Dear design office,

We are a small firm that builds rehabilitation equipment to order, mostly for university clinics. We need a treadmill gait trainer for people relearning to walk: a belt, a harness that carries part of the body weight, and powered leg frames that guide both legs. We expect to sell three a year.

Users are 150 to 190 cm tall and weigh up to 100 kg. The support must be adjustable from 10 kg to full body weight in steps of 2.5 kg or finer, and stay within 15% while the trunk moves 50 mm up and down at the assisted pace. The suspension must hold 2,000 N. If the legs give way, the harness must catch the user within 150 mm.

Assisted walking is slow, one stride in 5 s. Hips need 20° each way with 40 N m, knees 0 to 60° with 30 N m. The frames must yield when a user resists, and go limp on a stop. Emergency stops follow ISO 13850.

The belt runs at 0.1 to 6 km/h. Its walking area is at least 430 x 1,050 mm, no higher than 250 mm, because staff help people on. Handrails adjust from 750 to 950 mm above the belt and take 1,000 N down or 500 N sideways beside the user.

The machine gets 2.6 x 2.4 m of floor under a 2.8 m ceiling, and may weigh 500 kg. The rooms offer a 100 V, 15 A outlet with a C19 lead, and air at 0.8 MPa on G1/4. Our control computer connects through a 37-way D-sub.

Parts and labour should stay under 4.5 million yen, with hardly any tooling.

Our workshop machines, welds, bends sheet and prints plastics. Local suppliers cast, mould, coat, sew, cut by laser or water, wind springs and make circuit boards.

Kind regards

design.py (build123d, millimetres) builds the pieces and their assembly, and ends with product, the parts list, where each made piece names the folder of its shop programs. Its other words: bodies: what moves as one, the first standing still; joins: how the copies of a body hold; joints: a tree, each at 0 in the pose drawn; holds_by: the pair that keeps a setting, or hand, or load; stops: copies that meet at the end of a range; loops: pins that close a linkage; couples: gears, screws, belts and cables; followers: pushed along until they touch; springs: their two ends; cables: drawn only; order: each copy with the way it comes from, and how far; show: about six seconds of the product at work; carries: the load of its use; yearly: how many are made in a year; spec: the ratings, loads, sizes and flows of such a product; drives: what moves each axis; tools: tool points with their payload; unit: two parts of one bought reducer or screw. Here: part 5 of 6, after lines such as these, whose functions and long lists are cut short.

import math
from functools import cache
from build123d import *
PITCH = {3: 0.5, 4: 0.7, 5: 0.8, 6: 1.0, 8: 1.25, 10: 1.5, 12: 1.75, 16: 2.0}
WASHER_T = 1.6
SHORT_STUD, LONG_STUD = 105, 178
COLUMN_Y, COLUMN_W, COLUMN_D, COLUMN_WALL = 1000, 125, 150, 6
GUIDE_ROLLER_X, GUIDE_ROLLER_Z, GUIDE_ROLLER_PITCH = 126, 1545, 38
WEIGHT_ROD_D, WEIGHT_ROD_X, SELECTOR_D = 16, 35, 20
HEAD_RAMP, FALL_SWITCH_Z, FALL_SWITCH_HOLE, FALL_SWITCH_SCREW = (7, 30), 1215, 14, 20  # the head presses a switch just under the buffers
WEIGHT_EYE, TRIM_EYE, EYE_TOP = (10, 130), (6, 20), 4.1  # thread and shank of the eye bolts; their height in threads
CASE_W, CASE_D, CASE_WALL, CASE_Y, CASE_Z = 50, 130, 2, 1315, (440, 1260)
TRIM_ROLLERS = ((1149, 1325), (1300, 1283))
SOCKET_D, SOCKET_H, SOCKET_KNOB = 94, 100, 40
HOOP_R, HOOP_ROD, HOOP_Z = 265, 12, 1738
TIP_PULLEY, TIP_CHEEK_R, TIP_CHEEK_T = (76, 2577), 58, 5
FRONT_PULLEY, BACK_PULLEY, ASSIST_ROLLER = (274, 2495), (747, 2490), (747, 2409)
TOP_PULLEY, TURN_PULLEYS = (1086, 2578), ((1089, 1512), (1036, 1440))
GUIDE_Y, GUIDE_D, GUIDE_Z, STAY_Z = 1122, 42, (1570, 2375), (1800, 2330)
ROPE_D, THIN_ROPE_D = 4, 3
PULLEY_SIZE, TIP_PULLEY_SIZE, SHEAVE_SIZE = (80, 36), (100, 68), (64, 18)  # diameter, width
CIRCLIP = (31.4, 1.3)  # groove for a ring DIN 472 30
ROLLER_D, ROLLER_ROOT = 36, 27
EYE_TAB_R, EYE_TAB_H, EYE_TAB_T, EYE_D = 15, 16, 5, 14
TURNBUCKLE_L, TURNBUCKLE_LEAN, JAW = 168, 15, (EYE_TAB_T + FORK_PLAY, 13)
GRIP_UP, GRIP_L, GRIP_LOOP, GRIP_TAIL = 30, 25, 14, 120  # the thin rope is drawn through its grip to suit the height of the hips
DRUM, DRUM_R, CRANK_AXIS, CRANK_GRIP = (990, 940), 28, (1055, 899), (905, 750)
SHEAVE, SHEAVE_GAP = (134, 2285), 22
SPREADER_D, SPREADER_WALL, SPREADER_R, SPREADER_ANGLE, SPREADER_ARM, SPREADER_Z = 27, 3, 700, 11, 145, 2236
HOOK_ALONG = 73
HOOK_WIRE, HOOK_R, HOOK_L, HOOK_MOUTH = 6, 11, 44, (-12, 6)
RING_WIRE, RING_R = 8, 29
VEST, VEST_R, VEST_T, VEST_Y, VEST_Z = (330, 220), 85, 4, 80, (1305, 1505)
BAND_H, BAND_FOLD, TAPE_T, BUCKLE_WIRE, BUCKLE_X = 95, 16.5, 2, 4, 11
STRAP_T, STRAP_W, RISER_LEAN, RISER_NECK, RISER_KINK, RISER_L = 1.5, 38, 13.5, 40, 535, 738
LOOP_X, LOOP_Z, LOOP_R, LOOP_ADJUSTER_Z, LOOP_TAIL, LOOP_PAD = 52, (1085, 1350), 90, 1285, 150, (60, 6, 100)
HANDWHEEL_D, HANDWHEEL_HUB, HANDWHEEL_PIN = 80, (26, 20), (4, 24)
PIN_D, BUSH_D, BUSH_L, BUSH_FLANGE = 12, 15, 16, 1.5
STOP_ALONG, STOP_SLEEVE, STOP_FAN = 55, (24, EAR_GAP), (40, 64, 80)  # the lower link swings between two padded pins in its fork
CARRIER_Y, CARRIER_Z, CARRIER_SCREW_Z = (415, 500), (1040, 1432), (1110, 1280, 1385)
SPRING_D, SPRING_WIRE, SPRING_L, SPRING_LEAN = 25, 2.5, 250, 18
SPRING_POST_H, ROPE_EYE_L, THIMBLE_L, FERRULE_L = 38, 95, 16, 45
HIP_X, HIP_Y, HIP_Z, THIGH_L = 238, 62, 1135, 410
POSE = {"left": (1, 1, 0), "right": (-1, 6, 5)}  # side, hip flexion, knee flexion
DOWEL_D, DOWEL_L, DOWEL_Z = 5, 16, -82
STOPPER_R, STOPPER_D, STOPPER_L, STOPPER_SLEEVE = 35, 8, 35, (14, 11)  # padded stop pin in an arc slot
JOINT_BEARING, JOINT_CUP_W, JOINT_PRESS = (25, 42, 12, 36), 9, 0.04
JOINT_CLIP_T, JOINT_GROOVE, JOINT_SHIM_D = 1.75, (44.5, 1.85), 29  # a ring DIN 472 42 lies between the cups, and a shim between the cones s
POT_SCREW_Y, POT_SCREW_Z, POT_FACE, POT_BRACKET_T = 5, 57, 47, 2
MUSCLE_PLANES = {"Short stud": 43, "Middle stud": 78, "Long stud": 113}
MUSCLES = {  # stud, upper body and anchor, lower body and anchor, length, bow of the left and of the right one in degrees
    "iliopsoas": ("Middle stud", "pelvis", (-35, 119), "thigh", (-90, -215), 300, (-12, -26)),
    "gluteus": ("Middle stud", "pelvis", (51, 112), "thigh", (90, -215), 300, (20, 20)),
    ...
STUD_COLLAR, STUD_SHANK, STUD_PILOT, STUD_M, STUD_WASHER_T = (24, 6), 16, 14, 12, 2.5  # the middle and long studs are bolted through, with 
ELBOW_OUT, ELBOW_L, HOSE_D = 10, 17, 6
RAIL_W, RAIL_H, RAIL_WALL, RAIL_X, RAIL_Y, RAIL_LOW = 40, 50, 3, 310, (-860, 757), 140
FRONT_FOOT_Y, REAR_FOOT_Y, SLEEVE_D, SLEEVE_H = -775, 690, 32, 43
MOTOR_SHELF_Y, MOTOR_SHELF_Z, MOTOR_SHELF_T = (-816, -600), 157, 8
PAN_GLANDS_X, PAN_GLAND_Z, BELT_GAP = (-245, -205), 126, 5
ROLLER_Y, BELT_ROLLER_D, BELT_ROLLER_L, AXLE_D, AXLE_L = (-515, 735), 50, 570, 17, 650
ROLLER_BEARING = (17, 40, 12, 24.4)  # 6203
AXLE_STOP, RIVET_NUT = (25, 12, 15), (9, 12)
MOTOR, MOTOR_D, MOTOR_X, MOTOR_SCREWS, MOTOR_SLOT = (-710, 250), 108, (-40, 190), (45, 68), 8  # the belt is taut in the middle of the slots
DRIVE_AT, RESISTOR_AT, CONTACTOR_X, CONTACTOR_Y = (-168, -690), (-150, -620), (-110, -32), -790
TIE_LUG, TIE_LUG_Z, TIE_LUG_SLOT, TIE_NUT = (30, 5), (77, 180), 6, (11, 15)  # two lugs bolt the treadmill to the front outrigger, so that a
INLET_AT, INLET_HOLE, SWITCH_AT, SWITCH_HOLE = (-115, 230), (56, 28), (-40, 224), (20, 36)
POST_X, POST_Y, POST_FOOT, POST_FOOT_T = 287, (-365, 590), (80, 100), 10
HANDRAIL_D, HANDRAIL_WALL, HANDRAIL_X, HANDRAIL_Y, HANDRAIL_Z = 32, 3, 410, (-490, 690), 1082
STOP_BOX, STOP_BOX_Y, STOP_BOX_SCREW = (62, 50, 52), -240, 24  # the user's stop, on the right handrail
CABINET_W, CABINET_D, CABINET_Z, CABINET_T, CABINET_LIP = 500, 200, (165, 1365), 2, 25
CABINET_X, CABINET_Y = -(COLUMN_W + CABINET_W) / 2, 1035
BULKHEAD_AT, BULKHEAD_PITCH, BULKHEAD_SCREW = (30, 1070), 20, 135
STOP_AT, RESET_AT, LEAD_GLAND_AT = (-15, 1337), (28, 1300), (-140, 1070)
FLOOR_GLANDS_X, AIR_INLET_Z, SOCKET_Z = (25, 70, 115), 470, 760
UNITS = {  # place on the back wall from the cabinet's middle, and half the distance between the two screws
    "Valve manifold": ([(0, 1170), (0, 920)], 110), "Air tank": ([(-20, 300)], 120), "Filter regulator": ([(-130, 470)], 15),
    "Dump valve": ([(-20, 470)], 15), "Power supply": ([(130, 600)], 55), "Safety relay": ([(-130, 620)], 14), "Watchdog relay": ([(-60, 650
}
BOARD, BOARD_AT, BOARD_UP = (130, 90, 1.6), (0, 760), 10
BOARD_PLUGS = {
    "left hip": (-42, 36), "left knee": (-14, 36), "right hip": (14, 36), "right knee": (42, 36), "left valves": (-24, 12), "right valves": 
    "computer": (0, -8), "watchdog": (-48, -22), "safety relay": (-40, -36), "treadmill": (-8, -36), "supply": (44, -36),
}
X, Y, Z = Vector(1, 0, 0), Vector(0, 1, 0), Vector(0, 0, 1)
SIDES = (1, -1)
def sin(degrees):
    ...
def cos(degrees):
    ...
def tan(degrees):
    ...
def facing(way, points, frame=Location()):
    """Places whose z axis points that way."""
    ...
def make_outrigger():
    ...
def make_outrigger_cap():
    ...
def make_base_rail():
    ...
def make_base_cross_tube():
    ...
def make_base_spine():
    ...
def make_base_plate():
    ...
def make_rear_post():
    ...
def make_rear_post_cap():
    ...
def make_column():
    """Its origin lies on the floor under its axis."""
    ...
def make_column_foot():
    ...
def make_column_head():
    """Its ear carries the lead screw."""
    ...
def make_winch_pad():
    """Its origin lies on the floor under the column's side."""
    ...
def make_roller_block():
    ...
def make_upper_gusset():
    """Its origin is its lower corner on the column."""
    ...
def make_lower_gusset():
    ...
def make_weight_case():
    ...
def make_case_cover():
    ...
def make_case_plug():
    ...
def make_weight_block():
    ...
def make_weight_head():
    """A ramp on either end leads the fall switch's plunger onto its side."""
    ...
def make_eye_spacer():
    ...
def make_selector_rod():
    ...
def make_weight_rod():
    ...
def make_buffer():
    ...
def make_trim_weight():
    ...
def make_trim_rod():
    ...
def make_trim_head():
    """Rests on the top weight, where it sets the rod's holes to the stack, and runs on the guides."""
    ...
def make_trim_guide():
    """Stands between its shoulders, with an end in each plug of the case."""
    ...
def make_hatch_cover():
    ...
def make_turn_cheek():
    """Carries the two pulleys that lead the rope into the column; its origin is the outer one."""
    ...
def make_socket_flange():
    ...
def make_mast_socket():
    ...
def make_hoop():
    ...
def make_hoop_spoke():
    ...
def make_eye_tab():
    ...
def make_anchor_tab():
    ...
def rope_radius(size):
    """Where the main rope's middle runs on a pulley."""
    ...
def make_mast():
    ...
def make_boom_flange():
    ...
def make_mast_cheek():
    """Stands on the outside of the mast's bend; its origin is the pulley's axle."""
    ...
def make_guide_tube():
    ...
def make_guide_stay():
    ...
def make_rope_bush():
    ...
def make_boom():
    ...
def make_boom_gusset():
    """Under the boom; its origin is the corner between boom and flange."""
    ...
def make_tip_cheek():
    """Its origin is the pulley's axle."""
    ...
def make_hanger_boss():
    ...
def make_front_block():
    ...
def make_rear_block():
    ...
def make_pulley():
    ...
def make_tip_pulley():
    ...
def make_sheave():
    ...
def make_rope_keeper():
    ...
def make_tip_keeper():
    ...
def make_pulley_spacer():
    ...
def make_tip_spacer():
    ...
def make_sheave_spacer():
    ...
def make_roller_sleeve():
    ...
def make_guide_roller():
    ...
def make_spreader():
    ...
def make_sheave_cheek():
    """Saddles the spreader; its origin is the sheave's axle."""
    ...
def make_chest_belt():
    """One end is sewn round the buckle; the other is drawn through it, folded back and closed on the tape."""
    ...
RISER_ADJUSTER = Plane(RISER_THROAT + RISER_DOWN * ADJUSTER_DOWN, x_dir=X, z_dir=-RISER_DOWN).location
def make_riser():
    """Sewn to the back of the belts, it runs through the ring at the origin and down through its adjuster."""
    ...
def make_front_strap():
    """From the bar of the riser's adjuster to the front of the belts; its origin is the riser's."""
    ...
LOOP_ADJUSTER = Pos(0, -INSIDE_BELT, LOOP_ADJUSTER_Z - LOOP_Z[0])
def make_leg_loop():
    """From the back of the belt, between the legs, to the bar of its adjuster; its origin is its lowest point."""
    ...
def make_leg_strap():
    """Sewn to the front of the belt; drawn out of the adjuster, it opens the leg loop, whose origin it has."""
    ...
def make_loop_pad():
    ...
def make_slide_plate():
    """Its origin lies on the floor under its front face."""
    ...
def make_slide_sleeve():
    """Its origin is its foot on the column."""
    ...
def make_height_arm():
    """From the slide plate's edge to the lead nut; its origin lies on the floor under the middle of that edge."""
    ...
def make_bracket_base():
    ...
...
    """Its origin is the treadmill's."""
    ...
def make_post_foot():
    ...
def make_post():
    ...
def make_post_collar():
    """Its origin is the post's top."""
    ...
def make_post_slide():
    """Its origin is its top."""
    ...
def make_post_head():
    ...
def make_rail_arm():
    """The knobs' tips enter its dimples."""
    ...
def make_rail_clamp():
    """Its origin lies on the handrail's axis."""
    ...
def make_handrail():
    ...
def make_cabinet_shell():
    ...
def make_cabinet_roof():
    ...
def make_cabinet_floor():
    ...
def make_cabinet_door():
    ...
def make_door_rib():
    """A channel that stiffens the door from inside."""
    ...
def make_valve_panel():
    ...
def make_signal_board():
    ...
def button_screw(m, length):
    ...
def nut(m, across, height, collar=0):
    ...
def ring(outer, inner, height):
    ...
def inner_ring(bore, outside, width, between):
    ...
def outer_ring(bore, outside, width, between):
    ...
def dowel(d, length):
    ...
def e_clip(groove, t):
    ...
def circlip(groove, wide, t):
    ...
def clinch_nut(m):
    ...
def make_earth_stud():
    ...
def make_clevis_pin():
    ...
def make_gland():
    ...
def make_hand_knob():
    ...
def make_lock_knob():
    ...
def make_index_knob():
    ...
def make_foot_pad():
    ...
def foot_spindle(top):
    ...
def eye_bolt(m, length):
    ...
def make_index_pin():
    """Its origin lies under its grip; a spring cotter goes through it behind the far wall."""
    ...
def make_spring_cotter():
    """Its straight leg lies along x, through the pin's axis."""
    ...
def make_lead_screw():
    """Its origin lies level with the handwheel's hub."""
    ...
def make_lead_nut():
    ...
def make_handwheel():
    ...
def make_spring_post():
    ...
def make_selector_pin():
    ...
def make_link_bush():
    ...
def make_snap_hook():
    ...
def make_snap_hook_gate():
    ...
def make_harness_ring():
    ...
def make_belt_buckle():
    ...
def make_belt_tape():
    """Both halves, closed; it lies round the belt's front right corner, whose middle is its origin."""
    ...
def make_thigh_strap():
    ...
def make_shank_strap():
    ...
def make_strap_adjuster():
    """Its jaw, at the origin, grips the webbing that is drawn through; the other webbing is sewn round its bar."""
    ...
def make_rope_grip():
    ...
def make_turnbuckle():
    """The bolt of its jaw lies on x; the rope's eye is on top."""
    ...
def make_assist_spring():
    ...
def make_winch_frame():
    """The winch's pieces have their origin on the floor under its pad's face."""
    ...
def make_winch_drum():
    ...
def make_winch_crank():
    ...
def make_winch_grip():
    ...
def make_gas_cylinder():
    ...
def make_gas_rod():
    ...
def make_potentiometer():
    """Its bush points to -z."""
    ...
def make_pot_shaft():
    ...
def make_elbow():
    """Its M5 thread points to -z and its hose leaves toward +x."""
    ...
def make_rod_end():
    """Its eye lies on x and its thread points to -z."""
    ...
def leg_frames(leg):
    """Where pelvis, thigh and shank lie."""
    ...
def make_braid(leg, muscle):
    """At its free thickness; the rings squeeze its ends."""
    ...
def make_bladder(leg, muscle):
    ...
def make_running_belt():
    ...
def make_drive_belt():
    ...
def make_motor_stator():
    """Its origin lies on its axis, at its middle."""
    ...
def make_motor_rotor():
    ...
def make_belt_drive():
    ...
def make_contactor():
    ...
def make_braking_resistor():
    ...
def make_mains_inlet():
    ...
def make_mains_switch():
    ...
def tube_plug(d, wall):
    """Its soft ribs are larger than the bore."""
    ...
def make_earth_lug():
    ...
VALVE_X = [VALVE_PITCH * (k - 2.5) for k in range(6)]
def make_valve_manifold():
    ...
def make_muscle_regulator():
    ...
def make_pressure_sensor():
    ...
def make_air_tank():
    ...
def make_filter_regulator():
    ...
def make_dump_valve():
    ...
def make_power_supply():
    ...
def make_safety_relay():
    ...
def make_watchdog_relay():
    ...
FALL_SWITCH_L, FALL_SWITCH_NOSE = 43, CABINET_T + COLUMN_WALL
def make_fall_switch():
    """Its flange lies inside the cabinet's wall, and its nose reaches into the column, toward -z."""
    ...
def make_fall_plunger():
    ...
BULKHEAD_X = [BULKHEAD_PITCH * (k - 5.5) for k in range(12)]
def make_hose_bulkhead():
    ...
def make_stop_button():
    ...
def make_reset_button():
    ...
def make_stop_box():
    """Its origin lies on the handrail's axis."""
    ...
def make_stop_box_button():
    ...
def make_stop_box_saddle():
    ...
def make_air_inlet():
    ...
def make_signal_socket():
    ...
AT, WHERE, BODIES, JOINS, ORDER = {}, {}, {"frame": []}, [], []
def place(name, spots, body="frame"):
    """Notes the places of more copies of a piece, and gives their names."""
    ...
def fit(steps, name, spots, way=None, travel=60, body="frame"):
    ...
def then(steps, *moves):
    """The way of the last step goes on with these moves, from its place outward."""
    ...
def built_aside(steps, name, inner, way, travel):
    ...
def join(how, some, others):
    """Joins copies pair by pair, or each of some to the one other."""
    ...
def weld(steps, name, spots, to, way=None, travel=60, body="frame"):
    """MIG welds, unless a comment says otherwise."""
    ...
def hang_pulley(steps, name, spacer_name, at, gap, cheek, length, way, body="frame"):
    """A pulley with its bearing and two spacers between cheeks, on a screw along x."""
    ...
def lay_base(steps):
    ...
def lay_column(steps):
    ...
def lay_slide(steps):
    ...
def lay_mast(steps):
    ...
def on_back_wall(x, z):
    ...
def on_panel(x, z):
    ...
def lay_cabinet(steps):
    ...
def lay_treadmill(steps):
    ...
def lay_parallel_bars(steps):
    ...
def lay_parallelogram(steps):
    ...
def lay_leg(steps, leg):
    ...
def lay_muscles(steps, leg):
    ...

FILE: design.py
def lay_harness(steps):
    beam, body, home = [], "harness", Pos(0, SHEAVE[0], SPREADER_Z)
    bar = fit(beam, "Spreader", [home], body=body)
    weld(beam, "Sheave cheek", [Pos(s * (SHEAVE_GAP + TIP_CHEEK_T) / 2, *SHEAVE) for s in SIDES], bar, body=body)
    arms = {s: home * Pos(0, 0, -SPREADER_R) * Rot(0, s * SPREADER_ANGLE, 0) * Pos(0, 0, SPREADER_R) for s in SIDES}
    tabs_at = [arms[s] * Pos(s * HOOK_ALONG, 0, -SPREADER_D / 2) * Rot(0, 180, 0) for s in SIDES]
    tabs = weld(beam, "Eye tab", tabs_at, bar, body=body)
    join("press", fit(beam, "Spreader plug", [facing(X * s, [(s * SPREADER_ARM, 0, 0)], arms[s])[0] for s in SIDES], None, 20, body), bar)
    hang_pulley(beam, "Sheave", "Sheave spacer", SHEAVE, SHEAVE_GAP, TIP_CHEEK_T, 45, Z, body)
    built_aside(steps, "spreader", beam, -Y, 100)

    def threaded(name, spot):
        steps.append({"put": place(name, [spot], body), "in_place": "threaded"})
        return steps[-1]["put"]

    belts = []
    for belt_at in (Pos(0, VEST_Y, z) for z in (VEST_Z[0], VEST_Z[1] - BAND_H)):
        buckle = fit(steps, "Belt buckle", [belt_at * Pos(0, (VEST_T - VEST[1] - BAND_FOLD) / 2, BAND_H / 2)], -Y, 300, body)
        belts += threaded("Chest belt", belt_at)
        join("tie", belts[-1:], buckle)
        join("sew", threaded("Belt tape", belt_at * Pos(VEST_R - VEST[0] / 2, VEST_R - VEST[1] / 2, 0)), belts[-1:])
    for s, tab, tab_at in zip(SIDES, tabs, tabs_at):
        hook_at = Pos((tab_at * Pos(0, 0, EYE_TAB_H)).position) * Pos(0, 0, (HOOK_WIRE - EYE_D) / 2 + 0.9 - HOOK_R - HOOK_L / 2)
        ring_at = hook_at * Pos(0, 0, (HOOK_WIRE + RING_WIRE) / 2 + 0.1 - HOOK_L / 2 - HOOK_R - RING_R)
        riser_at = ring_at * Rot(0, s * RISER_LEAN, 0) * Pos(0, 0, 0.1 - math.sqrt((RING_R - RING_WIRE / 2) ** 2 - (STRAP_W / 2) ** 2))
        hook, mouth = place("Snap hook", [hook_at], body), sum(HOOK_MOUTH) / 2
        steps.append({"put": hook, "turn": {"at": (hook_at * Pos(0, 0, HOOK_L / 2)).position, "axis": X, "angle": 90}, "path": [[0, mouth - HOOK_L / 2, 0], [0, 0, -80]]})
        eye = fit(steps, "Harness ring", [ring_at], Z, mouth + HOOK_L / 2 + HOOK_R - (HOOK_WIRE + RING_WIRE) / 2, body)
        then(steps, Y * 60)
        fit(steps, "Snap hook gate", [hook_at], Y, 20, body)  # hinged to its hook, and only pressed aside
        join("linked", hook + eye, [tab] + hook)
        loop_at, webs = Pos(s * LOOP_X, VEST_Y, LOOP_Z[0]), {}
        for spot, adjuster_at, drawn, sewn in ((riser_at, RISER_ADJUSTER, "Riser", "Front strap"), (loop_at, LOOP_ADJUSTER, "Leg strap", "Leg loop")):
            adjuster = fit(steps, "Strap adjuster", [spot * adjuster_at], -Y, 60, body)
            webs |= {name: threaded(name, spot) for name in (sewn, drawn)}
            join("clamp", adjuster, webs[drawn])
            join("tie", webs[sewn], adjuster)
        join("tie", webs["Riser"], eye)
        for belt, names in zip(belts, (webs, ("Riser", "Front strap"))):
            join("sew", [webs[name][0] for name in names], [belt])
        join("glue", fit(steps, "Loop pad", [loop_at], Z, 30, body), webs["Leg loop"])


LUGS, ELBOWS, MUSCLE_JOINTS, MUSCLE_LOOPS, AIR_SPRINGS, MUSCLE_ENDS = {}, {}, [], [], [], {}
LEG_JOINTS = [(leg, joint, part) for leg in POSE for joint, part in (("hip", "thigh"), ("knee", "shank"))]
ROPE_UP = DRUM[0] + DRUM_R + ROPE_D / 2 + 0.2
FRONT_FOOT_X = RAIL_X + (RAIL_W + SLEEVE_D) / 2
SPOKE_TURN = 45
SPRING_WAY = Y * sin(SPRING_LEAN) + Z * cos(SPRING_LEAN)
SPRING_FOOT = Vector(0, SPINE_Y, CARRIER_Z[1] + SPRING_POST_H) + SPRING_WAY * 0.6
ROPE_EYE, EYE_ACROSS = SPRING_FOOT + SPRING_WAY * (SPRING_L - SPRING_WIRE / 2 - THIN_ROPE_D - 0.2), X.cross(SPRING_WAY)
ANCHOR_TAB = Plane((0, COLUMN_Y - SOCKET_D / 2, HOOP_Z - 15), x_dir=Z, z_dir=-Y).location
TURNBUCKLE_WAY = Z * cos(TURNBUCKLE_LEAN) - Y * sin(TURNBUCKLE_LEAN)
TURNBUCKLE_AT = Plane((ANCHOR_TAB * Pos(0, 0, EYE_TAB_H)).position, x_dir=X, z_dir=TURNBUCKLE_WAY).location
STOP_BOX_AT = Pos(-HANDRAIL_X, STOP_BOX_Y, HANDRAIL_Z)
FALL_SWITCH_AT = Plane((-COLUMN_W / 2 - CABINET_T, COLUMN_Y, FALL_SWITCH_Z), x_dir=Y, z_dir=-X).location

lay_base(ORDER)
lay_column(ORDER)
lay_slide(ORDER)
lay_mast(ORDER)
lay_cabinet(ORDER)
lay_treadmill(ORDER)
lay_parallelogram(ORDER)
for leg in POSE:
    lay_leg(ORDER, leg)
for leg in POSE:
    lay_muscles(ORDER, leg)
lay_parallel_bars(ORDER)
lay_harness(ORDER)


# ---------------------------------------------------------------- ropes, hoses and leads


def reeve(start, wheels, end):
    """A rope's points in the middle plane, from start to end round wheels of (body, centre, radius); a radius is positive if the rope turns from +y toward +z."""
    circles = [("", start, 0), *wheels, ("", end, 0)]
    headings = []
    for (_, a, ra), (_, b, rb) in zip(circles, circles[1:]):
        headings.append(math.degrees(math.atan2(b[1] - a[1], b[0] - a[0]) - math.asin((rb - ra) / math.dist(a, b))))
    points = []
    for (body, (y, z), r), before, after in zip(wheels, headings, headings[1:]):
        turn = (after - before) % 360 if r > 0 else -((before - after) % 360)
        count = math.ceil(abs(turn) / 45)
        for h in (before + turn * k / count for k in range(count + 1)):
            points.append([body, [0, y + r * sin(h), z - r * cos(h)], [0, cos(h), sin(h)]])
    return points


def dressed(body, points, r):
    """A cable that runs straight from point to point, and round each corner on the radius r."""
    way = [Vector(p) for p in points]
    runs = [(b - a).normalized() for a, b in zip(way, way[1:])]
    through = [[body, way[0], runs[0]]]
    for p, a, b in zip(way[1:], runs, runs[1:]):
        reach = r * tan(a.get_angle(b) / 2)
        through += [[body, p - a * reach, a], [body, p + b * reach, b]]
    return through + [[body, way[-1], runs[-1]]]


def cable(d, finish, through):
    return {"d": d, "finish": finish, "through": through}


def wired(d, finish, points):
    """A cable or a hose that is tied to the frame all the way."""
    return cable(d, finish, dressed("frame", points, 4 * d))


def wall(x, z, out):
    """A point in the cabinet, that far out from its back wall."""
    return (on_back_wall(x, z) * Pos(0, 0, out)).position


def to_cabinet(leg, k, d, mouth):
    """From beside the hip to a mouth in the valve panel: over the pelvic bar, inside the handrail, then in a slack loop, as the k-th of its bundle."""
    side, (u, v) = POSE[leg][0], (7 * (k % 3 - 1), 7 * (k // 3))
    back = [["carrier", Vector(side * (HIP_X + 45 + u), 290, HIP_Z + 100 + v), Y]]
    if leg == "left":
        back += [["carrier", Vector(255 + u, 460 + u, 1235 + v), Y - X * 0.5], ["frame", Vector(120 + v, 700 + u, 1060), Vector(-0.2, 0.35, -1)],
                 ["frame", Vector(-10, 745 + u, 880 - 9 * k), -X], ["frame", Vector(mouth.X + 40, 770, 1010), Vector(-0.45, 0.2, 1)]]
    else:
        back += [["carrier", Vector(-255 - u, 460, 1240 + v), Y + X * 0.3], ["frame", Vector(-215 - u, 660, 1240 - 9 * k), Y], ["frame", Vector(mouth.X + 20, 790, 1130), Vector(-0.4, 0.35, -1)]]
    return back + [["frame", mouth - Y * 5 * d, Y], ["frame", mouth, Y]]


def by_hip(leg, x, y, z, way=Y):
    """A cable's point that rides on the carrier, from the hip's axis, x outward."""
    return ["carrier", (leg_frames(leg)["pelvis"] * Pos(POSE[leg][0] * x, y, z)).position, way]


ROPE_OVER_HARNESS = [0, (SHEAVE[0] + VEST_Y) / 2, TIP_PULLEY[1] + rope_radius(TIP_PULLEY_SIZE)]


def ropes():
    on = lambda size: rope_radius(size) + 0.2
    thin, r = ROLLER_ROOT / 2 + THIN_ROPE_D / 2 + 0.2, on(PULLEY_SIZE)
    eye_z = WHERE["Weight eye-1"].position.Z + EYE_TOP * WEIGHT_EYE[0]
    main = reeve((ROPE_UP, GUIDE_ROLLER_Z), [
        ("frame", BACK_PULLEY, r), ("frame", FRONT_PULLEY, r), ("harness", SHEAVE, -on(SHEAVE_SIZE)), ("frame", TIP_PULLEY, -on(TIP_PULLEY_SIZE)),
        ("frame", TOP_PULLEY, -r), ("frame", TURN_PULLEYS[0], -r), ("frame", TURN_PULLEYS[1], r)], (COLUMN_Y, eye_z))
    k = next(k for k, p in enumerate(main) if p[1][1] > COLUMN_Y)
    main.insert(k, ["frame", ROPE_OVER_HARNESS, Y])
    rollers = Vector(GUIDE_ROLLER_X, ROPE_UP, GUIDE_ROLLER_Z)
    rise = (Vector(main[0][1]) - rollers).normalized()
    winch = [["frame", [GUIDE_ROLLER_X, ROPE_UP, DRUM[1]], Z], ["frame", rollers - Z * 10, Z], ["frame", rollers + Z * 10 + rise * 15, rise], ["frame", Vector(main[0][1]) - rise * 40 - X * 3, rise]]
    trim_z = WHERE["Trim eye-1"].position.Z + EYE_TOP * TRIM_EYE[0]
    trim = reeve((GUIDE_Y + 8, GUIDE_Z[0] + 300), [("frame", TRIM_ROLLERS[0], thin), ("frame", TRIM_ROLLERS[1], -thin)], (CASE_Y, trim_z))
    ferrule_top, over_buckle = ROPE_EYE + SPRING_WAY * (ROPE_EYE_L + FERRULE_L), lambda u, v: (TURNBUCKLE_AT * Pos(u, 0, TURNBUCKLE_L + v)).position
    assist = reeve((ferrule_top.Y, ferrule_top.Z), [("frame", ASSIST_ROLLER, -thin)], tuple(over_buckle(0, GRIP_UP + GRIP_L))[1:])
    strand = [(THIN_ROPE_D / 2, GRIP_UP + GRIP_L), (THIN_ROPE_D / 2, GRIP_UP), (GRIP_LOOP, GRIP_LOOP - 7)]
    bight = [["frame", over_buckle(-u, v), -TURNBUCKLE_WAY] for u, v in strand] + [["frame", over_buckle(0, -7), X]]
    bight += [["frame", over_buckle(u, v), TURNBUCKLE_WAY] for u, v in (*strand[::-1], (GRIP_LOOP, GRIP_UP + GRIP_L + GRIP_TAIL))]
    half = [(THIMBLE_L / 2, 0, EYE_ACROSS), (28, 22, SPRING_WAY), (THIN_ROPE_D / 2, ROPE_EYE_L, SPRING_WAY), (THIN_ROPE_D / 2, ROPE_EYE_L + FERRULE_L, SPRING_WAY)]
    eye = [["frame", ROPE_EYE - EYE_ACROSS * u + SPRING_WAY * v, way if v == 0 else -way] for u, v, way in half[::-1]]
    eye += [["frame", ROPE_EYE + EYE_ACROSS * u + SPRING_WAY * v, way] for u, v, way in half]
    return [
        cable(ROPE_D, "steel", winch + main + [["counterweight", [0, COLUMN_Y, eye_z], -Z]]),
        cable(THIN_ROPE_D, "steel", [["counterweight", [0, GUIDE_Y + 6, GUIDE_Z[0] + 300], -Z], *trim, ["trim weight", [0, CASE_Y, trim_z], -Z]]),  # its eye is swaged at the case's hatch; it is spliced to the main rope inside the guide tube, where that moves with the main stack
        cable(THIN_ROPE_D, "steel", eye + assist + bight),
    ]


def hoses():
    red, blue, found = "#d8441c plastic", "#3a6ab0 plastic", []
    for leg, (_, manifold_z), unions in zip(POSE, UNITS["Valve manifold"][0], (BULKHEAD_X[6:], BULKHEAD_X[:6])):
        for k, (muscle, union, valve) in enumerate(zip(MUSCLES, unions, VALVE_X)):
            name, x = f"{leg} {muscle}", BULKHEAD_AT[0] + union
            mouth = (WHERE[ELBOWS[name]] * Pos(ELBOW_L, 0, ELBOW_OUT)).position
            kind, upper, (y, _), *_ = MUSCLES[muscle]  # up from the elbow and back; the front muscle's hose passes over the rear one's
            plane, up = MUSCLE_PLANES[kind] + 7 * (y < 0), (72 if upper == "thigh" else 184) + 8 * (y < 0)
            start = [[f"{name} head", mouth, Plane(WHERE[ELBOWS[name]]).x_dir], by_hip(leg, plane, mouth.Y - HIP_Y + 45, up)]
            start += [by_hip(leg, plane, 110, up)] * (y < 0)
            outer, inner = ((on_panel(x, BULKHEAD_AT[1]) * Pos(0, 0, z)).position for z in (18, -14))
            found.append(cable(HOSE_D, red, start + to_cabinet(leg, k, HOSE_D, outer)))
            port = wall(valve, manifold_z, 68)
            found.append(cable(HOSE_D, red, dressed("frame", [inner, Vector(inner.X, inner.Y + 45 + 3 * k, inner.Z), Vector(port.X, inner.Y + 45 + 3 * k, port.Z), port], 4 * HOSE_D)))
    (upper, lower), z = (z for _, z in UNITS["Valve manifold"][0]), AIR_INLET_Z
    return found + [wired(8, blue, [wall(*p) for p in way]) for way in (
        [(-234, z, 30), (-155, z, 30)],  # inlet to filter regulator
        [(-105, z, 30), (-68, z, 30), (-60, z, 95), (-60, 396, 95)],  # to the tank
        [(70, 396, 95), (70, z, 95), (45, z, 30), (3, z, 30)],  # to the dump valve
        [(-20, z, 56), (-20, z, 140), (-215, 740, 140), (-215, lower, 30), (-165, lower, 30)],  # to the right leg's valves
        [(165, lower, 30), (210, lower, 30), (210, upper, 30), (165, upper, 30)])]  # to the left leg's valves


def on_board(name, out=0):
    """The mouth of a plug on the signal board."""
    x, z = BOARD_PLUGS[name]
    return wall(BOARD_AT[0] + x, BOARD_AT[1] + z, BOARD_UP + 9 + out)


def sensor_leads():
    black, found = "black rubber", []
    gland, inside = ((on_panel(*LEAD_GLAND_AT) * Pos(0, 0, z)).position for z in (25, -45))
    for k, (leg, joint, part) in enumerate(LEG_JOINTS):
        side, frames = POSE[leg][0], leg_frames(leg)
        plug, x = (WHERE[f"Potentiometer-{k + 1}"] * Pos(0, 13, 9)).position, POT_FACE + 9
        if joint == "hip":
            way = [["carrier", plug, Z], by_hip(leg, x, 35, 54), by_hip(leg, x, 90, 54)]
        else:
            up = Plane(frames["thigh"]).z_dir
            way = [[f"{leg} thigh", p, up] for p in (plug, (frames["thigh"] * Pos(side * x, 0, -120)).position)]
            way += [by_hip(leg, x + 12, 0, -10, Z), by_hip(leg, x + 8, 0, 30, Z - X * side * 0.3), by_hip(leg, x, 35, 62), by_hip(leg, x, 90, 62)]
        core = Vector(2.2 * SIDES[k % 2], 0, 2.2 * side)
        drop = Vector(on_board(f"{leg} {joint}").X, inside.Y + core.X, on_board(f"{leg} {joint}").Z)
        way += to_cabinet(leg, 6 + k % 2, 3, gland + core) + dressed("frame", [gland + core, inside + core, drop, on_board(f"{leg} {joint}")], 15)[1:]
        found.append(cable(3, black, way))
    for leg, (_, z), x in zip(POSE, UNITS["Valve manifold"][0], (-190, 120)):
        top = on_board(f"{leg} valves", 75)
        found.append(wired(7, "grey plastic", [wall(math.copysign(160, x), z - 20, 30), wall(math.copysign(160, x), z - 55, 30), wall(x, z - 75, 95), top, on_board(f"{leg} valves")]))
        found += [wired(2.5, black, [wall(v + 5, z + 40, 70), wall(v + 22, z + 40, 70), wall(v + 22, z + 10, 72), wall(v + 22, z + 10, 60)]) for v in VALVE_X]
    socket = Vector(CABINET_X - CABINET_W / 2 + 8, CABINET_Y, SOCKET_Z)
    return found + [wired(2, "grey plastic", [on_board("computer"), Vector(on_board("computer").X, CABINET_Y, on_board("computer").Z), socket + X * 30, socket])]  # ribbon

def power_leads():
    black, grey, earth = "black rubber", "grey plastic", "#6a9a2c plastic"
    shelf, under = MOTOR_SHELF_Z + MOTOR_SHELF_T, PAN_GLAND_Z
    nose = lambda at, u, v, depth: (on_nose(*at) * Pos(u, v, -depth)).position
    on_shelf = lambda x, y: lambda u, v, w: Vector(x + u, y + v, shelf + w)
    (relay, first), drive = (on_shelf(x, CONTACTOR_Y) for x in CONTACTOR_X), on_shelf(*DRIVE_AT)
    fall = lambda out: (FALL_SWITCH_AT * Pos(0, 0, FALL_SWITCH_L + out)).position
    floor = [Vector(CABINET_X + x, CABINET_Y, CABINET_Z[0]) for x in FLOOR_GLANDS_X]
    below = lambda x, gland: [Vector(x, -590, 205), Vector(x, -570, under), Vector(x, 890, under), Vector(gland.X, 960, 95), gland - Z * 70, gland + Z * 40]
    lug = {name: (WHERE[copy] * Pos(12, 0, 2.2)).position for name, copy in LUGS.items()}
    stop, reset = ((on_panel(*at) * Pos(0, 0, -42)).position for at in (STOP_AT, RESET_AT))
    brake, box = Vector(*RESISTOR_AT, shelf), (STOP_BOX_AT * Pos(0, -STOP_BOX[1] / 2, 36)).position
    beside_post = lambda out, z: Vector(-POST_X - out, POST_Y[0] + 35, z)
    return [
        *[wired(3, finish, [nose(INLET_AT, u, 0, 26), nose(INLET_AT, u, 0, 45 + u), nose(SWITCH_AT, 0, u, 45 + u), nose(SWITCH_AT, 0, u, 26)]) for finish, u in ((black, -5), ("white plastic", 5))],  # live, neutral
        wired(3, earth, [nose(INLET_AT, -16, 0, 26), nose(INLET_AT, -16, 0, 50), lug["inlet"] + X * 20 + Z * 55, lug["inlet"] + X * 20, lug["inlet"]]),
        wired(3, earth, [lug["cabinet"], lug["cabinet"] + X * 20, lug["cabinet"] + X * 20 + Z * 100, relay(-17, -15, 100), relay(-17, -15, 65)]),  # earth core of the cabinet's cable, to where its sheath begins
        *[wired(3, earth, [lug[f"shell {name}"], lug[f"shell {name}"] - Z * 90, lug[name] - Z * 90, lug[name]]) for name in ("door", "panel")],
        wired(7, black, [nose(SWITCH_AT, 0, 12, 26), nose(SWITCH_AT, 0, 12, 75), first(-8, -42, 130), first(12, 14, 130), first(12, 14, 65)]),  # to the first contactor
        wired(7, black, [first(-10, -8, 65), first(-10, -8, 115), relay(10, -8, 115), relay(10, -8, 65)]),  # and on to the second
        *[wired(d, finish, [first(-22, v, 50), relay(22, v, 50)]) for d, finish, v in ((7, black, 12), (4, grey, -12))],  # their break poles in parallel; the first one's coil and mirror contact
        wired(7, black, [relay(-10, 10, 65), relay(-10, 10, 125), drive(20, -20, 125), drive(20, -20, 70)]),  # to the drive
        wired(7, black, [drive(50, 25, 70), drive(50, 25, 165), Vector(0, MOTOR[0], shelf + 175), Vector(0, MOTOR[0], MOTOR[1] + MOTOR_D / 2)]),  # to the motor
        wired(7, black, [drive(-15, -20, 70), drive(-15, -20, 150), relay(-2, 20, 150), relay(-2, 20, 65)]),  # the motor's terminals to the contactors' break poles
        wired(7, black, [relay(12, 20, 65), relay(12, 20, 115), brake + Vector(30, 0, 100), brake + Vector(30, 0, 25)]),  # and on to the braking resistor
        wired(4, grey, [Vector(MOTOR_X[0] - 12, MOTOR[0], MOTOR[1] + 30), Vector(MOTOR_X[0] - 12, MOTOR[0], MOTOR[1] + 55), drive(65, -25, 135), drive(65, -25, 70)]),  # speed sensor
        wired(4, grey, [relay(-22, 0, 50), relay(-50, 0, 50), drive(-10, -80, 25), drive(-10, -50, 25)]),  # the contactors' coils and mirror contacts, through the drive's terminals
        wired(8, black, [relay(-10, -15, 65), relay(-10, -15, 135), Vector(-265, -760, 290), Vector(-265, -680, 235), *below(PAN_GLANDS_X[0], floor[1]),
                         wall(200, 215, 150), wall(228, 440, 110), wall(170, 480, 18), wall(170, 551.5, 18)]),  # mains to the power supply
        wired(3, earth, [wall(185, 551.5, 25), wall(185, 488, 25), lug["shell mains"] - Z * 20, lug["shell mains"]]),
        wired(7, grey, [drive(PAN_GLANDS_X[1] - DRIVE_AT[0], 50, 40), *below(PAN_GLANDS_X[1], floor[2]), wall(215, 260, 170), wall(215, 640, 130), on_board("treadmill", 70), on_board("treadmill")]),  # speed, and the contactors' coils and mirror contacts
        wired(5, grey, [wall(100, 648.5, 18), wall(100, 680, 18), wall(85, 715, 70), on_board("supply", 55), on_board("supply")]),  # 24 V
        wired(5, grey, [wall(-130, 670, 60), wall(-130, 705, 60), on_board("safety relay", 60), on_board("safety relay")]),
        wired(5, grey, [wall(-130, 570, 60), wall(-130, 540, 60), wall(-80, 540, 50), wall(-70, 585, 30), wall(-20, 585, 30), wall(-20, 535, 30)]),  # to the dump valve
        wired(4, grey, [wall(-60, 695, 50), on_board("watchdog", 31), on_board("watchdog")]),  # 24 V and the computer's pulses
        wired(5, grey, [wall(-78, 640, 40), wall(-107.5, 640, 40)]),  # the watchdog's contacts
        wired(5, grey, [fall(0), fall(35), wall(170, 1285, 100), wall(-236, 1285, 80), wall(-236, 632, 80), wall(-152.5, 632, 80)]),  # fall switch
        wired(5, grey, [stop, stop + Y * 30, wall(-236, STOP_AT[1], 120), wall(-236, 620, 100), wall(-152.5, 620, 100)]),  # stop button
        wired(5, grey, [reset, reset + Y * 30, wall(-226, RESET_AT[1], 120), wall(-226, 645, 100), wall(-152.5, 645, 100)]),  # reset button
        wired(5, black, [box, box - Y * 45, beside_post(40, 980), beside_post(10, 900), beside_post(10, 300), beside_post(58, 250), beside_post(58, under), Vector(-RAIL_X, -250, under),
                         Vector(-RAIL_X, 100, under), Vector(-275, 200, under), *below(-275, floor[0])[2:], wall(-234, 200, 150), wall(-234, 595, 100), wall(-152.5, 595, 100)]),  # the user's stop; it is coiled along the post
    ]


# ---------------------------------------------------------------- a stride, in eighths: hip and knee flexion

STRIDE = [(16, 2), (11, 16), (0, 10), (-11, 4), (-17, 11), (-4, 40), (13, 58), (18, 24)]
STRIDE_SECONDS, STRIDE_LENGTH = 5, 1100


def stride_move(k):
    """The joints after k eighths of a stride; the pelvis rises and falls twice."""
    bob = cos(90 * k)
    move = {"belt": k * STRIDE_LENGTH / len(STRIDE) * 360 / (math.pi * BELT_ROLLER_D), "parallelogram": -2 * bob}
    for (leg, (_, hip0, knee0)), (hip, knee) in zip(POSE.items(), (STRIDE[k % 8], STRIDE[(k + 4) % 8])):
        move |= {f"{leg} hip": hip - hip0, f"{leg} knee": knee - knee0}
    return {joint: round(value, 1) for joint, value in move.items()}


# ---------------------------------------------------------------- materials, bought units and joints


def made(name, material, finish, **more):
    return {name: {"folder": name.lower().replace(" ", "_"), "material": material, "finish": finish, **more}}


def family(material, finish, names):
    return {name: made(name, material, finish)[name] for name in names}


def thread(male, d, start, end, pitch=None):
    return {"male": male, "d": d, "pitch": pitch or PITCH[d], "from": list(start), "to": list(end)}


def bought(name, finish, material, grams=None, threads=None, **more):
    return {"bought": name, "finish": finish, "material": material, **({"grams": grams} if grams else {}), **({"threads": threads} if threads else {}), **more}


def back_threads(name):
    return [thread(False, 5, (s * UNITS[name][1], 0, 0), (s * UNITS[name][1], 0, 12)) for s in SIDES]


def hinge(name, on, moves, at, axis=X, **more):
    return {"name": name, "type": "hinge", "on": on, "moves": moves, "at": at, "axis": axis, **more}


WHITE, BLACK, STEEL, ALU = "#e6e0dc paint", "black plastic", "mild steel S235", "aluminium 6061-T6"
STRONG_STEEL, TEMPERED_STEEL = "structural steel S355", "alloy steel 42CrMo4"  # the latter is bought quenched and tempered
SCREW_STANDARD = {"Cap": "ISO4762", "Button": "ISO7380", "Countersunk": "ISO10642", "Set": "ISO4026"}
FOOT, WINCH = "levelling foot 150 x M16 with rubber pad", "hand winch 300 kg with 4:1 spur gearbox and load brake"
GAS_SPRING, POT = "gas spring 22/10, 1250 N, with eyes", "conductive-plastic potentiometer 5 k, 6 mm shaft, keyed plug"
STACK_PIN, SNAP_HOOK = "weight-stack pin 8 x 84 with ring magnet", "snap hook 6 x 72 with spring gate"
BELT_MOTOR = "fan-cooled permanent-magnet DC motor 90 V 950 W, 4 N m, 2300 rpm, with encoder and suppression filter"
USER_STOP = "emergency stop button with two break contacts, in a box for a 32 tube"
JOINT_BEARING_NAME = "tapered roller bearing 32905, 25 x 42 x 12"
FALL_SWITCH = "safety limit switch with domed plunger, two positive-opening break contacts, 24 V"
VALVES = "valve island of six electro-pneumatic regulators, 0 to 0.5 MPa, 24 V 3 W each, exhausting when unpowered"
# A muscle's pull falls from MUSCLE_FORCE at its cut length to nothing at 25% shorter. N m of a single-joint and a two-joint muscle together,
# least along the stride at any length of the thigh, and in mid range; the rectus is taut before the stops only with the hip far back and the knee far bent, which no stride asks for.
MUSCLE_TORQUE = {"hip": (44, 64), "knee": (37, 57)}

if __name__ == "__main__":
    assembly = Compound(children=[
        *[at * make_outrigger() for at in AT["Outrigger"]],  # Outrigger
        *[at * make_base_rail() for at in AT["Base rail"]],  # Base rail
        AT["Base cross tube"][0] * make_base_cross_tube(),  # Base cross tube-1
        *[at * make_base_spine() for at in AT["Base spine"]],  # Base spine
        *[at * make_outrigger_cap() for at in AT["Outrigger cap"]],  # Outrigger cap
        AT["Base plate"][0] * make_base_plate(),  # Base plate-1
        AT["Rear post"][0] * make_rear_post(),  # Rear post-1
        AT["Rear post cap"][0] * make_rear_post_cap(),  # Rear post cap-1
        *[at * nut(16, 24, 13) for at in AT["Weld nut"]],  # Weld nut
        *[at * nut(16, 24, 8) for at in AT["Foot nut"]],  # Foot nut
        *[at * make_foot_pad() for at in AT["Foot pad"]],  # Foot pad
        *[at * foot_spindle(SHORT_STUD) for at in AT["Base foot spindle"]],  # Base foot spindle
        *[at * make_weight_rod() for at in AT["Weight rod"]],  # Weight rod
        *[at * make_buffer() for at in AT["Buffer"]],  # Buffer
        *[at * make_weight_block() for at in AT["Weight block"]],  # Weight block
        AT["Selector rod"][0] * make_selector_rod(),  # Selector rod-1
        AT["Weight head"][0] * make_weight_head(),  # Weight head-1
        AT["Eye spacer"][0] * make_eye_spacer(),  # Eye spacer-1
        AT["Weight eye"][0] * eye_bolt(*WEIGHT_EYE),  # Weight eye-1
        *[at * ring(34, WEIGHT_ROD_D, 13) for at in AT["Shaft collar"]],  # Shaft collar
        AT["Column"][0] * make_column(),  # Column-1
        AT["Column foot"][0] * make_column_foot(),  # Column foot-1
        AT["Column head"][0] * make_column_head(),  # Column head-1
        AT["Winch pad"][0] * make_winch_pad(),  # Winch pad-1
        AT["Roller block"][0] * make_roller_block(),  # Roller block-1
        *[at * make_upper_gusset() for at in AT["Upper gusset"]],  # Upper gusset
        *[at * make_lower_gusset() for at in AT["Lower gusset"]],  # Lower gusset
        AT["Weight case"][0] * make_weight_case(),  # Weight case-1
        *[at * make_trim_weight() for at in AT["Trim weight"]],  # Trim weight
        AT["Trim rod"][0] * make_trim_rod(),  # Trim rod-1
        AT["Trim head"][0] * make_trim_head(),  # Trim head-1
        AT["Trim eye"][0] * eye_bolt(*TRIM_EYE),  # Trim eye-1
        *[at * make_trim_guide() for at in AT["Trim guide"]],  # Trim guide
        *[at * make_case_plug() for at in AT["Case plug"]],  # Case plug
        AT["Case cover"][0] * make_case_cover(),  # Case cover-1
        *[at * make_selector_pin() for at in AT["Selector pin"]],  # Selector pin
        *[at * ring(12, 8, 3) for at in AT["Selector magnet"]],  # Selector magnet
        *[at * make_guide_roller() for at in AT["Guide roller"]],  # Guide roller
        *[at * make_roller_sleeve() for at in AT["Roller sleeve"]],  # Roller sleeve
        *[at * nut(10, 16, 8.4, 3) for at in AT["Lock nut"]],  # Lock nut
        AT["Hatch cover"][0] * make_hatch_cover(),  # Hatch cover-1
        *[at * make_turn_cheek() for at in AT["Turn cheek"]],  # Turn cheek
        *[at * make_rope_keeper() for at in AT["Rope keeper"]],  # Rope keeper
        *[at * make_pulley() for at in AT["Pulley"]],  # Pulley
        *[at * ring(30, 10, 9) for at in AT["Pulley bearing"]],  # Pulley bearing
        *[at * circlip(CIRCLIP[0], 3, 1.2) for at in AT["Circlip"]],  # Circlip
        *[at * make_pulley_spacer() for at in AT["Pulley spacer"]],  # Pulley spacer
        *[at * ring(20, 10.5, 2) for at in AT["Roller washer"]],  # Roller washer
        AT["Winch frame"][0] * make_winch_frame(),  # Winch frame-1
        AT["Winch drum"][0] * make_winch_drum(),  # Winch drum-1
        AT["Winch crank"][0] * make_winch_crank(),  # Winch crank-1
        AT["Winch grip"][0] * make_winch_grip(),  # Winch grip-1
        AT["Socket flange"][0] * make_socket_flange(),  # Socket flange-1
        AT["Mast socket"][0] * make_mast_socket(),  # Mast socket-1
        *[at * make_hoop_spoke() for at in AT["Hoop spoke"]],  # Hoop spoke
        AT["Hoop"][0] * make_hoop(),  # Hoop-1
        AT["Anchor tab"][0] * make_anchor_tab(),  # Anchor tab-1
        AT["Mast"][0] * make_mast(),  # Mast-1
        *[at * make_boom_flange() for at in AT["Boom flange"]],  # Boom flange
        *[at * make_mast_cheek() for at in AT["Mast cheek"]],  # Mast cheek
        *[at * make_guide_stay() for at in AT["Guide stay"]],  # Guide stay
        AT["Guide tube"][0] * make_guide_tube(),  # Guide tube-1
        AT["Rope bush"][0] * make_rope_bush(),  # Rope bush-1
        AT["Lock knob"][0] * make_lock_knob(),  # Lock knob-1
        AT["Boom"][0] * make_boom(),  # Boom-1
        *[at * make_tip_cheek() for at in AT["Tip cheek"]],  # Tip cheek
        AT["Tip keeper"][0] * make_tip_keeper(),  # Tip keeper-1
        AT["Boom gusset"][0] * make_boom_gusset(),  # Boom gusset-1
        AT["Rear block"][0] * make_rear_block(),  # Rear block-1
        AT["Hanger boss"][0] * make_hanger_boss(),  # Hanger boss-1
        AT["Front block"][0] * make_front_block(),  # Front block-1
        AT["Tip pulley"][0] * make_tip_pulley(),  # Tip pulley-1
        *[at * make_tip_spacer() for at in AT["Tip spacer"]],  # Tip spacer
        AT["Cabinet shell"][0] * make_cabinet_shell(),  # Cabinet shell-1
        AT["Cabinet roof"][0] * make_cabinet_roof(),  # Cabinet roof-1
        AT["Cabinet floor"][0] * make_cabinet_floor(),  # Cabinet floor-1
        *[at * ring(4.2, 3, BOARD_UP) for at in AT["Board standoff"]],  # Board standoff
        *[at * clinch_nut(4) for at in AT["Clinch nut M4"]],  # Clinch nut M4
        *[at * make_earth_stud() for at in AT["Earth stud"]],  # Earth stud
        *[at * ring(8, 4.3, 0.5) for at in AT["Earth washer"]],  # Earth washer
        *[at * make_earth_lug() for at in AT["Earth lug"]],  # Earth lug
        *[at * nut(4, 7, 3.2) for at in AT["Earth nut"]],  # Earth nut
        *[at * make_gland() for at in AT["Cable gland"]],  # Cable gland
        *[at * nut(16, 24, 8) for at in AT["Gland nut"]],  # Gland nut
        AT["Air inlet"][0] * make_air_inlet(),  # Air inlet-1
        AT["Signal socket"][0] * make_signal_socket(),  # Signal socket-1
        *[at * nut(3, 5.5, 2.4) for at in AT["Socket nut"]],  # Socket nut
        *[at * make_valve_manifold() for at in AT["Valve manifold"]],  # Valve manifold
        *[at * make_muscle_regulator() for at in AT["Muscle regulator"]],  # Muscle regulator
        *[at * make_pressure_sensor() for at in AT["Pressure sensor"]],  # Pressure sensor
        AT["Air tank"][0] * make_air_tank(),  # Air tank-1
        AT["Filter regulator"][0] * make_filter_regulator(),  # Filter regulator-1
        AT["Dump valve"][0] * make_dump_valve(),  # Dump valve-1
        AT["Power supply"][0] * make_power_supply(),  # Power supply-1
        AT["Safety relay"][0] * make_safety_relay(),  # Safety relay-1
        AT["Watchdog relay"][0] * make_watchdog_relay(),  # Watchdog relay-1
        AT["Fall switch"][0] * make_fall_switch(),  # Fall switch-1
        AT["Fall switch plunger"][0] * make_fall_plunger(),  # Fall switch plunger-1
        AT["Signal board"][0] * make_signal_board(),  # Signal board-1
        AT["Valve panel"][0] * make_valve_panel(),  # Valve panel-1
        AT["Cabinet door"][0] * make_cabinet_door(),  # Cabinet door-1
        AT["Door rib"][0] * make_door_rib(),  # Door rib-1
        AT["Hose bulkhead"][0] * make_hose_bulkhead(),  # Hose bulkhead-1
        AT["Stop button"][0] * make_stop_button(),  # Stop button-1
        AT["Reset button"][0] * make_reset_button(),  # Reset button-1
        *[at * ring(29, 22, 6) for at in AT["Button nut"]],  # Button nut
        *[at * make_side_rail() for at in AT["Side rail"]],  # Side rail
        AT["Front tube"][0] * make_front_tube(),  # Front tube-1
        *[at * make_tie_tube() for at in AT["Tie tube"]],  # Tie tube
        AT["Motor shelf"][0] * make_motor_shelf(),  # Motor shelf-1
        AT["Nose floor"][0] * make_nose_floor(),  # Nose floor-1
        AT["Belly pan"][0] * make_belly_pan(),  # Belly pan-1
        AT["Pan front"][0] * make_pan_front(),  # Pan front-1
        AT["Pan back"][0] * make_pan_back(),  # Pan back-1
        *[at * make_tension_lug() for at in AT["Tension lug"]],  # Tension lug
        *[at * make_tie_lug() for at in AT["Tie lug"]],  # Tie lug
        *[at * make_foot_sleeve() for at in AT["Foot sleeve"]],  # Foot sleeve
        *[at * make_post_pad() for at in AT["Post pad"]],  # Post pad
        *[at * make_axle_stop() for at in AT["Axle stop"]],  # Axle stop
        *[at * ring(RIVET_NUT[0], 6, RIVET_NUT[1]) for at in AT["Rivet nut"]],  # Rivet nut
        *[at * ring(TIE_NUT[0], 8, TIE_NUT[1]) for at in AT["Tie nut"]],  # Tie nut
        *[at * make_hood_tab() for at in AT["Hood tab"]],  # Hood tab
        *[at * clinch_nut(5) for at in AT["Clinch nut M5"]],  # Clinch nut M5
        *[at * foot_spindle(LONG_STUD) for at in AT["Treadmill foot spindle"]],  # Treadmill foot spindle
        *[at * make_cushion() for at in AT["Cushion"]],  # Cushion
        AT["Deck"][0] * make_deck(),  # Deck-1
        AT["Nip guard"][0] * make_nip_guard(),  # Nip guard-1
        *[at * make_belt_roller() for at in AT["Belt roller"]],  # Belt roller
        AT["Front axle"][0] * make_front_axle(),  # Front axle-1
        *[at * outer_ring(*ROLLER_BEARING) for at in AT["Roller bearing outer ring"]],  # Roller bearing outer ring
        *[at * inner_ring(*ROLLER_BEARING) for at in AT["Roller bearing inner ring"]],  # Roller bearing inner ring
        AT["Roller pulley"][0] * make_roller_pulley(),  # Roller pulley-1
        AT["Rear axle"][0] * make_rear_axle(),  # Rear axle-1
        AT["Running belt"][0] * make_running_belt(),  # Running belt-1
        AT["Motor stator"][0] * make_motor_stator(),  # Motor stator-1
        AT["Motor rotor"][0] * make_motor_rotor(),  # Motor rotor-1
        AT["Flywheel"][0] * make_flywheel(),  # Flywheel-1
        AT["Motor pulley"][0] * make_motor_pulley(),  # Motor pulley-1
        AT["Drive belt"][0] * make_drive_belt(),  # Drive belt-1
        *[at * ring(16, 8.4, WASHER_T) for at in AT["Washer M8"]],  # Washer M8
        AT["Belt drive"][0] * make_belt_drive(),  # Belt drive-1
        *[at * make_contactor() for at in AT["Contactor"]],  # Contactor
        AT["Braking resistor"][0] * make_braking_resistor(),  # Braking resistor-1
        AT["Left tread"][0] * make_left_tread(),  # Left tread-1
        AT["Right tread"][0] * make_right_tread(),  # Right tread-1
        *[at * make_socket_cover() for at in AT["Socket cover"]],  # Socket cover
        AT["Left end cap"][0] * make_left_end_cap(),  # Left end cap-1
        *[at * ring(12, 6.4, WASHER_T) for at in AT["Washer M6"]],  # Washer M6
        AT["Right end cap"][0] * make_right_end_cap(),  # Right end cap-1
        AT["Hood"][0] * make_hood(),  # Hood-1
        AT["Mains inlet"][0] * make_mains_inlet(),  # Mains inlet-1
        AT["Mains switch"][0] * make_mains_switch(),  # Mains switch-1
        AT["Slide plate"][0] * make_slide_plate(),  # Slide plate-1
        *[at * make_slide_sleeve() for at in AT["Slide sleeve"]],  # Slide sleeve
        AT["Height arm"][0] * make_height_arm(),  # Height arm-1
        AT["Lead nut"][0] * make_lead_nut(),  # Lead nut-1
        AT["Lead screw"][0] * make_lead_screw(),  # Lead screw-1
        AT["Handwheel"][0] * make_handwheel(),  # Handwheel-1
        AT["Handwheel pin"][0] * dowel(*HANDWHEEL_PIN),  # Handwheel pin-1
        *[at * make_index_knob() for at in AT["Index knob"]],  # Index knob
        AT["Gas shelf"][0] * make_gas_shelf(),  # Gas shelf-1
        *[at * make_bracket_base() for at in AT["Bracket base"]],  # Bracket base
        *[at * make_upper_ear() for at in AT["Upper ear"]],  # Upper ear
        *[at * make_lower_ear() for at in AT["Lower ear"]],  # Lower ear
        *[at * make_gas_clevis() for at in AT["Gas clevis"]],  # Gas clevis
        AT["Gas spring rod"][0] * make_gas_rod(),  # Gas spring rod-1
        AT["Gas spring cylinder"][0] * make_gas_cylinder(),  # Gas spring cylinder-1
        AT["Upper link"][0] * make_upper_link(),  # Upper link-1
        *[at * make_link_bush() for at in AT["Link bush"]],  # Link bush
        *[at * make_link_pin() for at in AT["Link pin"]],  # Link pin
        AT["Lower link"][0] * make_lower_link(),  # Lower link-1
        *[at * ring(STOP_SLEEVE[0], PIN_D, STOP_SLEEVE[1]) for at in AT["Stop sleeve"]],  # Stop sleeve
        *[at * make_clevis_pin() for at in AT["Clevis pin"]],  # Clevis pin
        *[at * e_clip(6, 0.7) for at in AT["Clevis clip"]],  # Clevis clip
        AT["Carrier spine"][0] * make_carrier_spine(),  # Carrier spine-1
        *[at * make_carrier_plate() for at in AT["Carrier plate"]],  # Carrier plate
        AT["Spring post"][0] * make_spring_post(),  # Spring post-1
        AT["Assist spring"][0] * make_assist_spring(),  # Assist spring-1
        AT["Rope thimble"][0] * ring(2 * THIN_ROPE_D, THIN_ROPE_D + 0.2, THIMBLE_L),  # Rope thimble-1
        AT["Rope ferrule"][0] * ring(11, 2 * THIN_ROPE_D + 0.4, FERRULE_L),  # Rope ferrule-1
        AT["Turnbuckle"][0] * make_turnbuckle(),  # Turnbuckle-1
        AT["Rope grip"][0] * make_rope_grip(),  # Rope grip-1
        AT["Jaw nut"][0] * nut(6, 10, 5.2, 1.8),  # Jaw nut-1
        AT["Pelvic bar"][0] * make_pelvic_bar(),  # Pelvic bar-1
        *[at * make_pelvic_arm() for at in AT["Pelvic arm"]],  # Pelvic arm
        *[at * make_hip_post() for at in AT["Hip post"]],  # Hip post
        *[at * circlip(JOINT_GROOVE[0], 4.1, JOINT_CLIP_T) for at in AT["Joint circlip"]],  # Joint circlip
        *[at * make_cup_spacer() for at in AT["Cup spacer"]],  # Cup spacer
        *[at * make_joint_shim() for at in AT["Joint shim"]],  # Joint shim
        *[at * outer_ring(*JOINT_BEARING[:2], JOINT_CUP_W, JOINT_BEARING[3]) for at in AT["Joint bearing outer ring"]],  # Joint bearing outer ring
        *[at * inner_ring(*JOINT_BEARING) for at in AT["Joint bearing inner ring"]],  # Joint bearing inner ring
        *[at * dowel(STOPPER_D, STOPPER_L) for at in AT["Stopper"]],  # Stopper
        *[at * ring(STOPPER_SLEEVE[0], STOPPER_D + 0.05, STOPPER_SLEEVE[1]) for at in AT["Stopper sleeve"]],  # Stopper sleeve
        *[at * make_thigh_bar() for at in AT["Thigh bar"]],  # Thigh bar
        *[at * make_pelvic_crossbar() for at in AT["Pelvic crossbar"]],  # Pelvic crossbar
        *[at * make_leg_channel() for at in AT["Leg channel"]],  # Leg channel
        *[at * dowel(DOWEL_D, DOWEL_L) for at in AT["Plate dowel"]],  # Plate dowel
        *[at * make_thigh_plate() for at in AT["Thigh plate"]],  # Thigh plate
        *[at * make_joint_pin() for at in AT["Joint pin"]],  # Joint pin
        *[at * make_index_pin() for at in AT["Index pin"]],  # Index pin
        *[at * make_spring_cotter() for at in AT["Spring cotter"]],  # Spring cotter
        *[at * make_pot_bracket() for at in AT["Pot bracket"]],  # Pot bracket
        *[at * make_potentiometer() for at in AT["Potentiometer"]],  # Potentiometer
        *[at * make_pot_shaft() for at in AT["Potentiometer shaft"]],  # Potentiometer shaft
        *[at * nut(10, 16, 5) for at in AT["Pot nut"]],  # Pot nut
        *[at * make_cuff_clamp() for at in AT["Cuff clamp"]],  # Cuff clamp
        *[at * make_thigh_shell() for at in AT["Thigh shell"]],  # Thigh shell
        *[at * make_thigh_stem() for at in AT["Thigh stem"]],  # Thigh stem
        *[at * make_thigh_cuff() for at in AT["Thigh cuff"]],  # Thigh cuff
        *[at * make_thigh_strap() for at in AT["Thigh strap"]],  # Thigh strap
        *[at * make_shank_bar() for at in AT["Shank bar"]],  # Shank bar
        *[at * make_shank_plate() for at in AT["Shank plate"]],  # Shank plate
        *[at * make_shank_shell() for at in AT["Shank shell"]],  # Shank shell
        *[at * make_shank_stem() for at in AT["Shank stem"]],  # Shank stem
        *[at * make_shank_cuff() for at in AT["Shank cuff"]],  # Shank cuff
        *[at * make_shank_strap() for at in AT["Shank strap"]],  # Shank strap
        *[at * make_short_stud() for at in AT["Short stud"]],  # Short stud
        *[at * make_inlet_connector() for at in AT["Inlet connector"]],  # Inlet connector
        AT["Left vastus bladder"][0] * make_bladder("left", "vastus"),  # Left vastus bladder-1
        AT["Left vastus braid"][0] * make_braid("left", "vastus"),  # Left vastus braid-1
        *[at * make_socket_connector() for at in AT["Socket connector"]],  # Socket connector
        *[at * make_clamp_ring() for at in AT["Clamp ring"]],  # Clamp ring
        *[at * nut(10, 16, 5) for at in AT["Rod end nut"]],  # Rod end nut
        *[at * make_rod_end() for at in AT["Rod end"]],  # Rod end
        *[at * make_elbow() for at in AT["Elbow"]],  # Elbow
        *[at * e_clip(8, 1) for at in AT["Eye clip"]],  # Eye clip
        AT["Left biceps bladder"][0] * make_bladder("left", "biceps"),  # Left biceps bladder-1
        AT["Left biceps braid"][0] * make_braid("left", "biceps"),  # Left biceps braid-1
        *[at * make_middle_stud() for at in AT["Middle stud"]],  # Middle stud
        *[at * ring(24, 13, STUD_WASHER_T) for at in AT["Stud washer"]],  # Stud washer
        *[at * nut(STUD_M, 18, 10.8, 3.6) for at in AT["Stud nut"]],  # Stud nut
        AT["Left iliopsoas bladder"][0] * make_bladder("left", "iliopsoas"),  # Left iliopsoas bladder-1
        AT["Left iliopsoas braid"][0] * make_braid("left", "iliopsoas"),  # Left iliopsoas braid-1
        *[at * make_end_connector() for at in AT["End connector"]],  # End connector
        AT["Left gluteus bladder"][0] * make_bladder("left", "gluteus"),  # Left gluteus bladder-1
        AT["Left gluteus braid"][0] * make_braid("left", "gluteus"),  # Left gluteus braid-1
        *[at * make_long_stud() for at in AT["Long stud"]],  # Long stud
        AT["Left rectus bladder"][0] * make_bladder("left", "rectus"),  # Left rectus bladder-1
        AT["Left rectus braid"][0] * make_braid("left", "rectus"),  # Left rectus braid-1
        AT["Left hamstring bladder"][0] * make_bladder("left", "hamstring"),  # Left hamstring bladder-1
        AT["Left hamstring braid"][0] * make_braid("left", "hamstring"),  # Left hamstring braid-1
        AT["Right vastus bladder"][0] * make_bladder("right", "vastus"),  # Right vastus bladder-1
        AT["Right vastus braid"][0] * make_braid("right", "vastus"),  # Right vastus braid-1
        AT["Right biceps bladder"][0] * make_bladder("right", "biceps"),  # Right biceps bladder-1
        AT["Right biceps braid"][0] * make_braid("right", "biceps"),  # Right biceps braid-1
        AT["Right iliopsoas bladder"][0] * make_bladder("right", "iliopsoas"),  # Right iliopsoas bladder-1
        AT["Right iliopsoas braid"][0] * make_braid("right", "iliopsoas"),  # Right iliopsoas braid-1
        AT["Right gluteus bladder"][0] * make_bladder("right", "gluteus"),  # Right gluteus bladder-1
        AT["Right gluteus braid"][0] * make_braid("right", "gluteus"),  # Right gluteus braid-1
        AT["Right rectus bladder"][0] * make_bladder("right", "rectus"),  # Right rectus bladder-1
        AT["Right rectus braid"][0] * make_braid("right", "rectus"),  # Right rectus braid-1
        AT["Right hamstring bladder"][0] * make_bladder("right", "hamstring"),  # Right hamstring bladder-1
        AT["Right hamstring braid"][0] * make_braid("right", "hamstring"),  # Right hamstring braid-1
        *[at * make_post_foot() for at in AT["Post foot"]],  # Post foot
        *[at * make_post() for at in AT["Post"]],  # Post
        *[at * make_post_collar() for at in AT["Post collar"]],  # Post collar
        *[at * make_post_slide() for at in AT["Post slide"]],  # Post slide
        *[at * make_hand_knob() for at in AT["Hand knob"]],  # Hand knob
        *[at * make_post_head() for at in AT["Post head"]],  # Post head
        *[at * make_rail_arm() for at in AT["Rail arm"]],  # Rail arm
        *[at * make_rail_clamp() for at in AT["Rail clamp"]],  # Rail clamp
        *[at * make_handrail() for at in AT["Handrail"]],  # Handrail
        *[at * tube_plug(HANDRAIL_D, HANDRAIL_WALL) for at in AT["Rail plug"]],  # Rail plug
        AT["Stop box"][0] * make_stop_box(),  # Stop box-1
        AT["Stop box button"][0] * make_stop_box_button(),  # Stop box button-1
        AT["Stop box saddle"][0] * make_stop_box_saddle(),  # Stop box saddle-1
        AT["Spreader"][0] * make_spreader(),  # Spreader-1
        *[at * make_sheave_cheek() for at in AT["Sheave cheek"]],  # Sheave cheek
        *[at * make_eye_tab() for at in AT["Eye tab"]],  # Eye tab
        *[at * tube_plug(SPREADER_D, SPREADER_WALL) for at in AT["Spreader plug"]],  # Spreader plug

        AT["Sheave"][0] * make_sheave(),  # Sheave-1
        *[at * make_sheave_spacer() for at in AT["Sheave spacer"]],  # Sheave spacer
        *[at * make_belt_buckle() for at in AT["Belt buckle"]],  # Belt buckle
        *[at * make_chest_belt() for at in AT["Chest belt"]],  # Chest belt
        *[at * make_belt_tape() for at in AT["Belt tape"]],  # Belt tape
        *[at * make_snap_hook() for at in AT["Snap hook"]],  # Snap hook
        *[at * make_harness_ring() for at in AT["Harness ring"]],  # Harness ring
        *[at * make_snap_hook_gate() for at in AT["Snap hook gate"]],  # Snap hook gate
        *[at * make_strap_adjuster() for at in AT["Strap adjuster"]],  # Strap adjuster
        *[at * make_riser() for at in AT["Riser"]],  # Riser
        *[at * make_front_strap() for at in AT["Front strap"]],  # Front strap
        *[at * make_leg_strap() for at in AT["Leg strap"]],  # Leg strap
        *[at * make_leg_loop() for at in AT["Leg loop"]],  # Leg loop
        *[at * make_loop_pad() for at in AT["Loop pad"]],  # Loop pad
        *[at * button_screw(4, 8) for at in AT["Button screw M4x8"]],  # Button screw M4x8
        *[at * button_screw(5, 10) for at in AT["Button screw M5x10"]],  # Button screw M5x10
        *[at * button_screw(5, 10) for at in AT["Button screw M5x10 with thread lock"]],  # Button screw M5x10 with thread lock
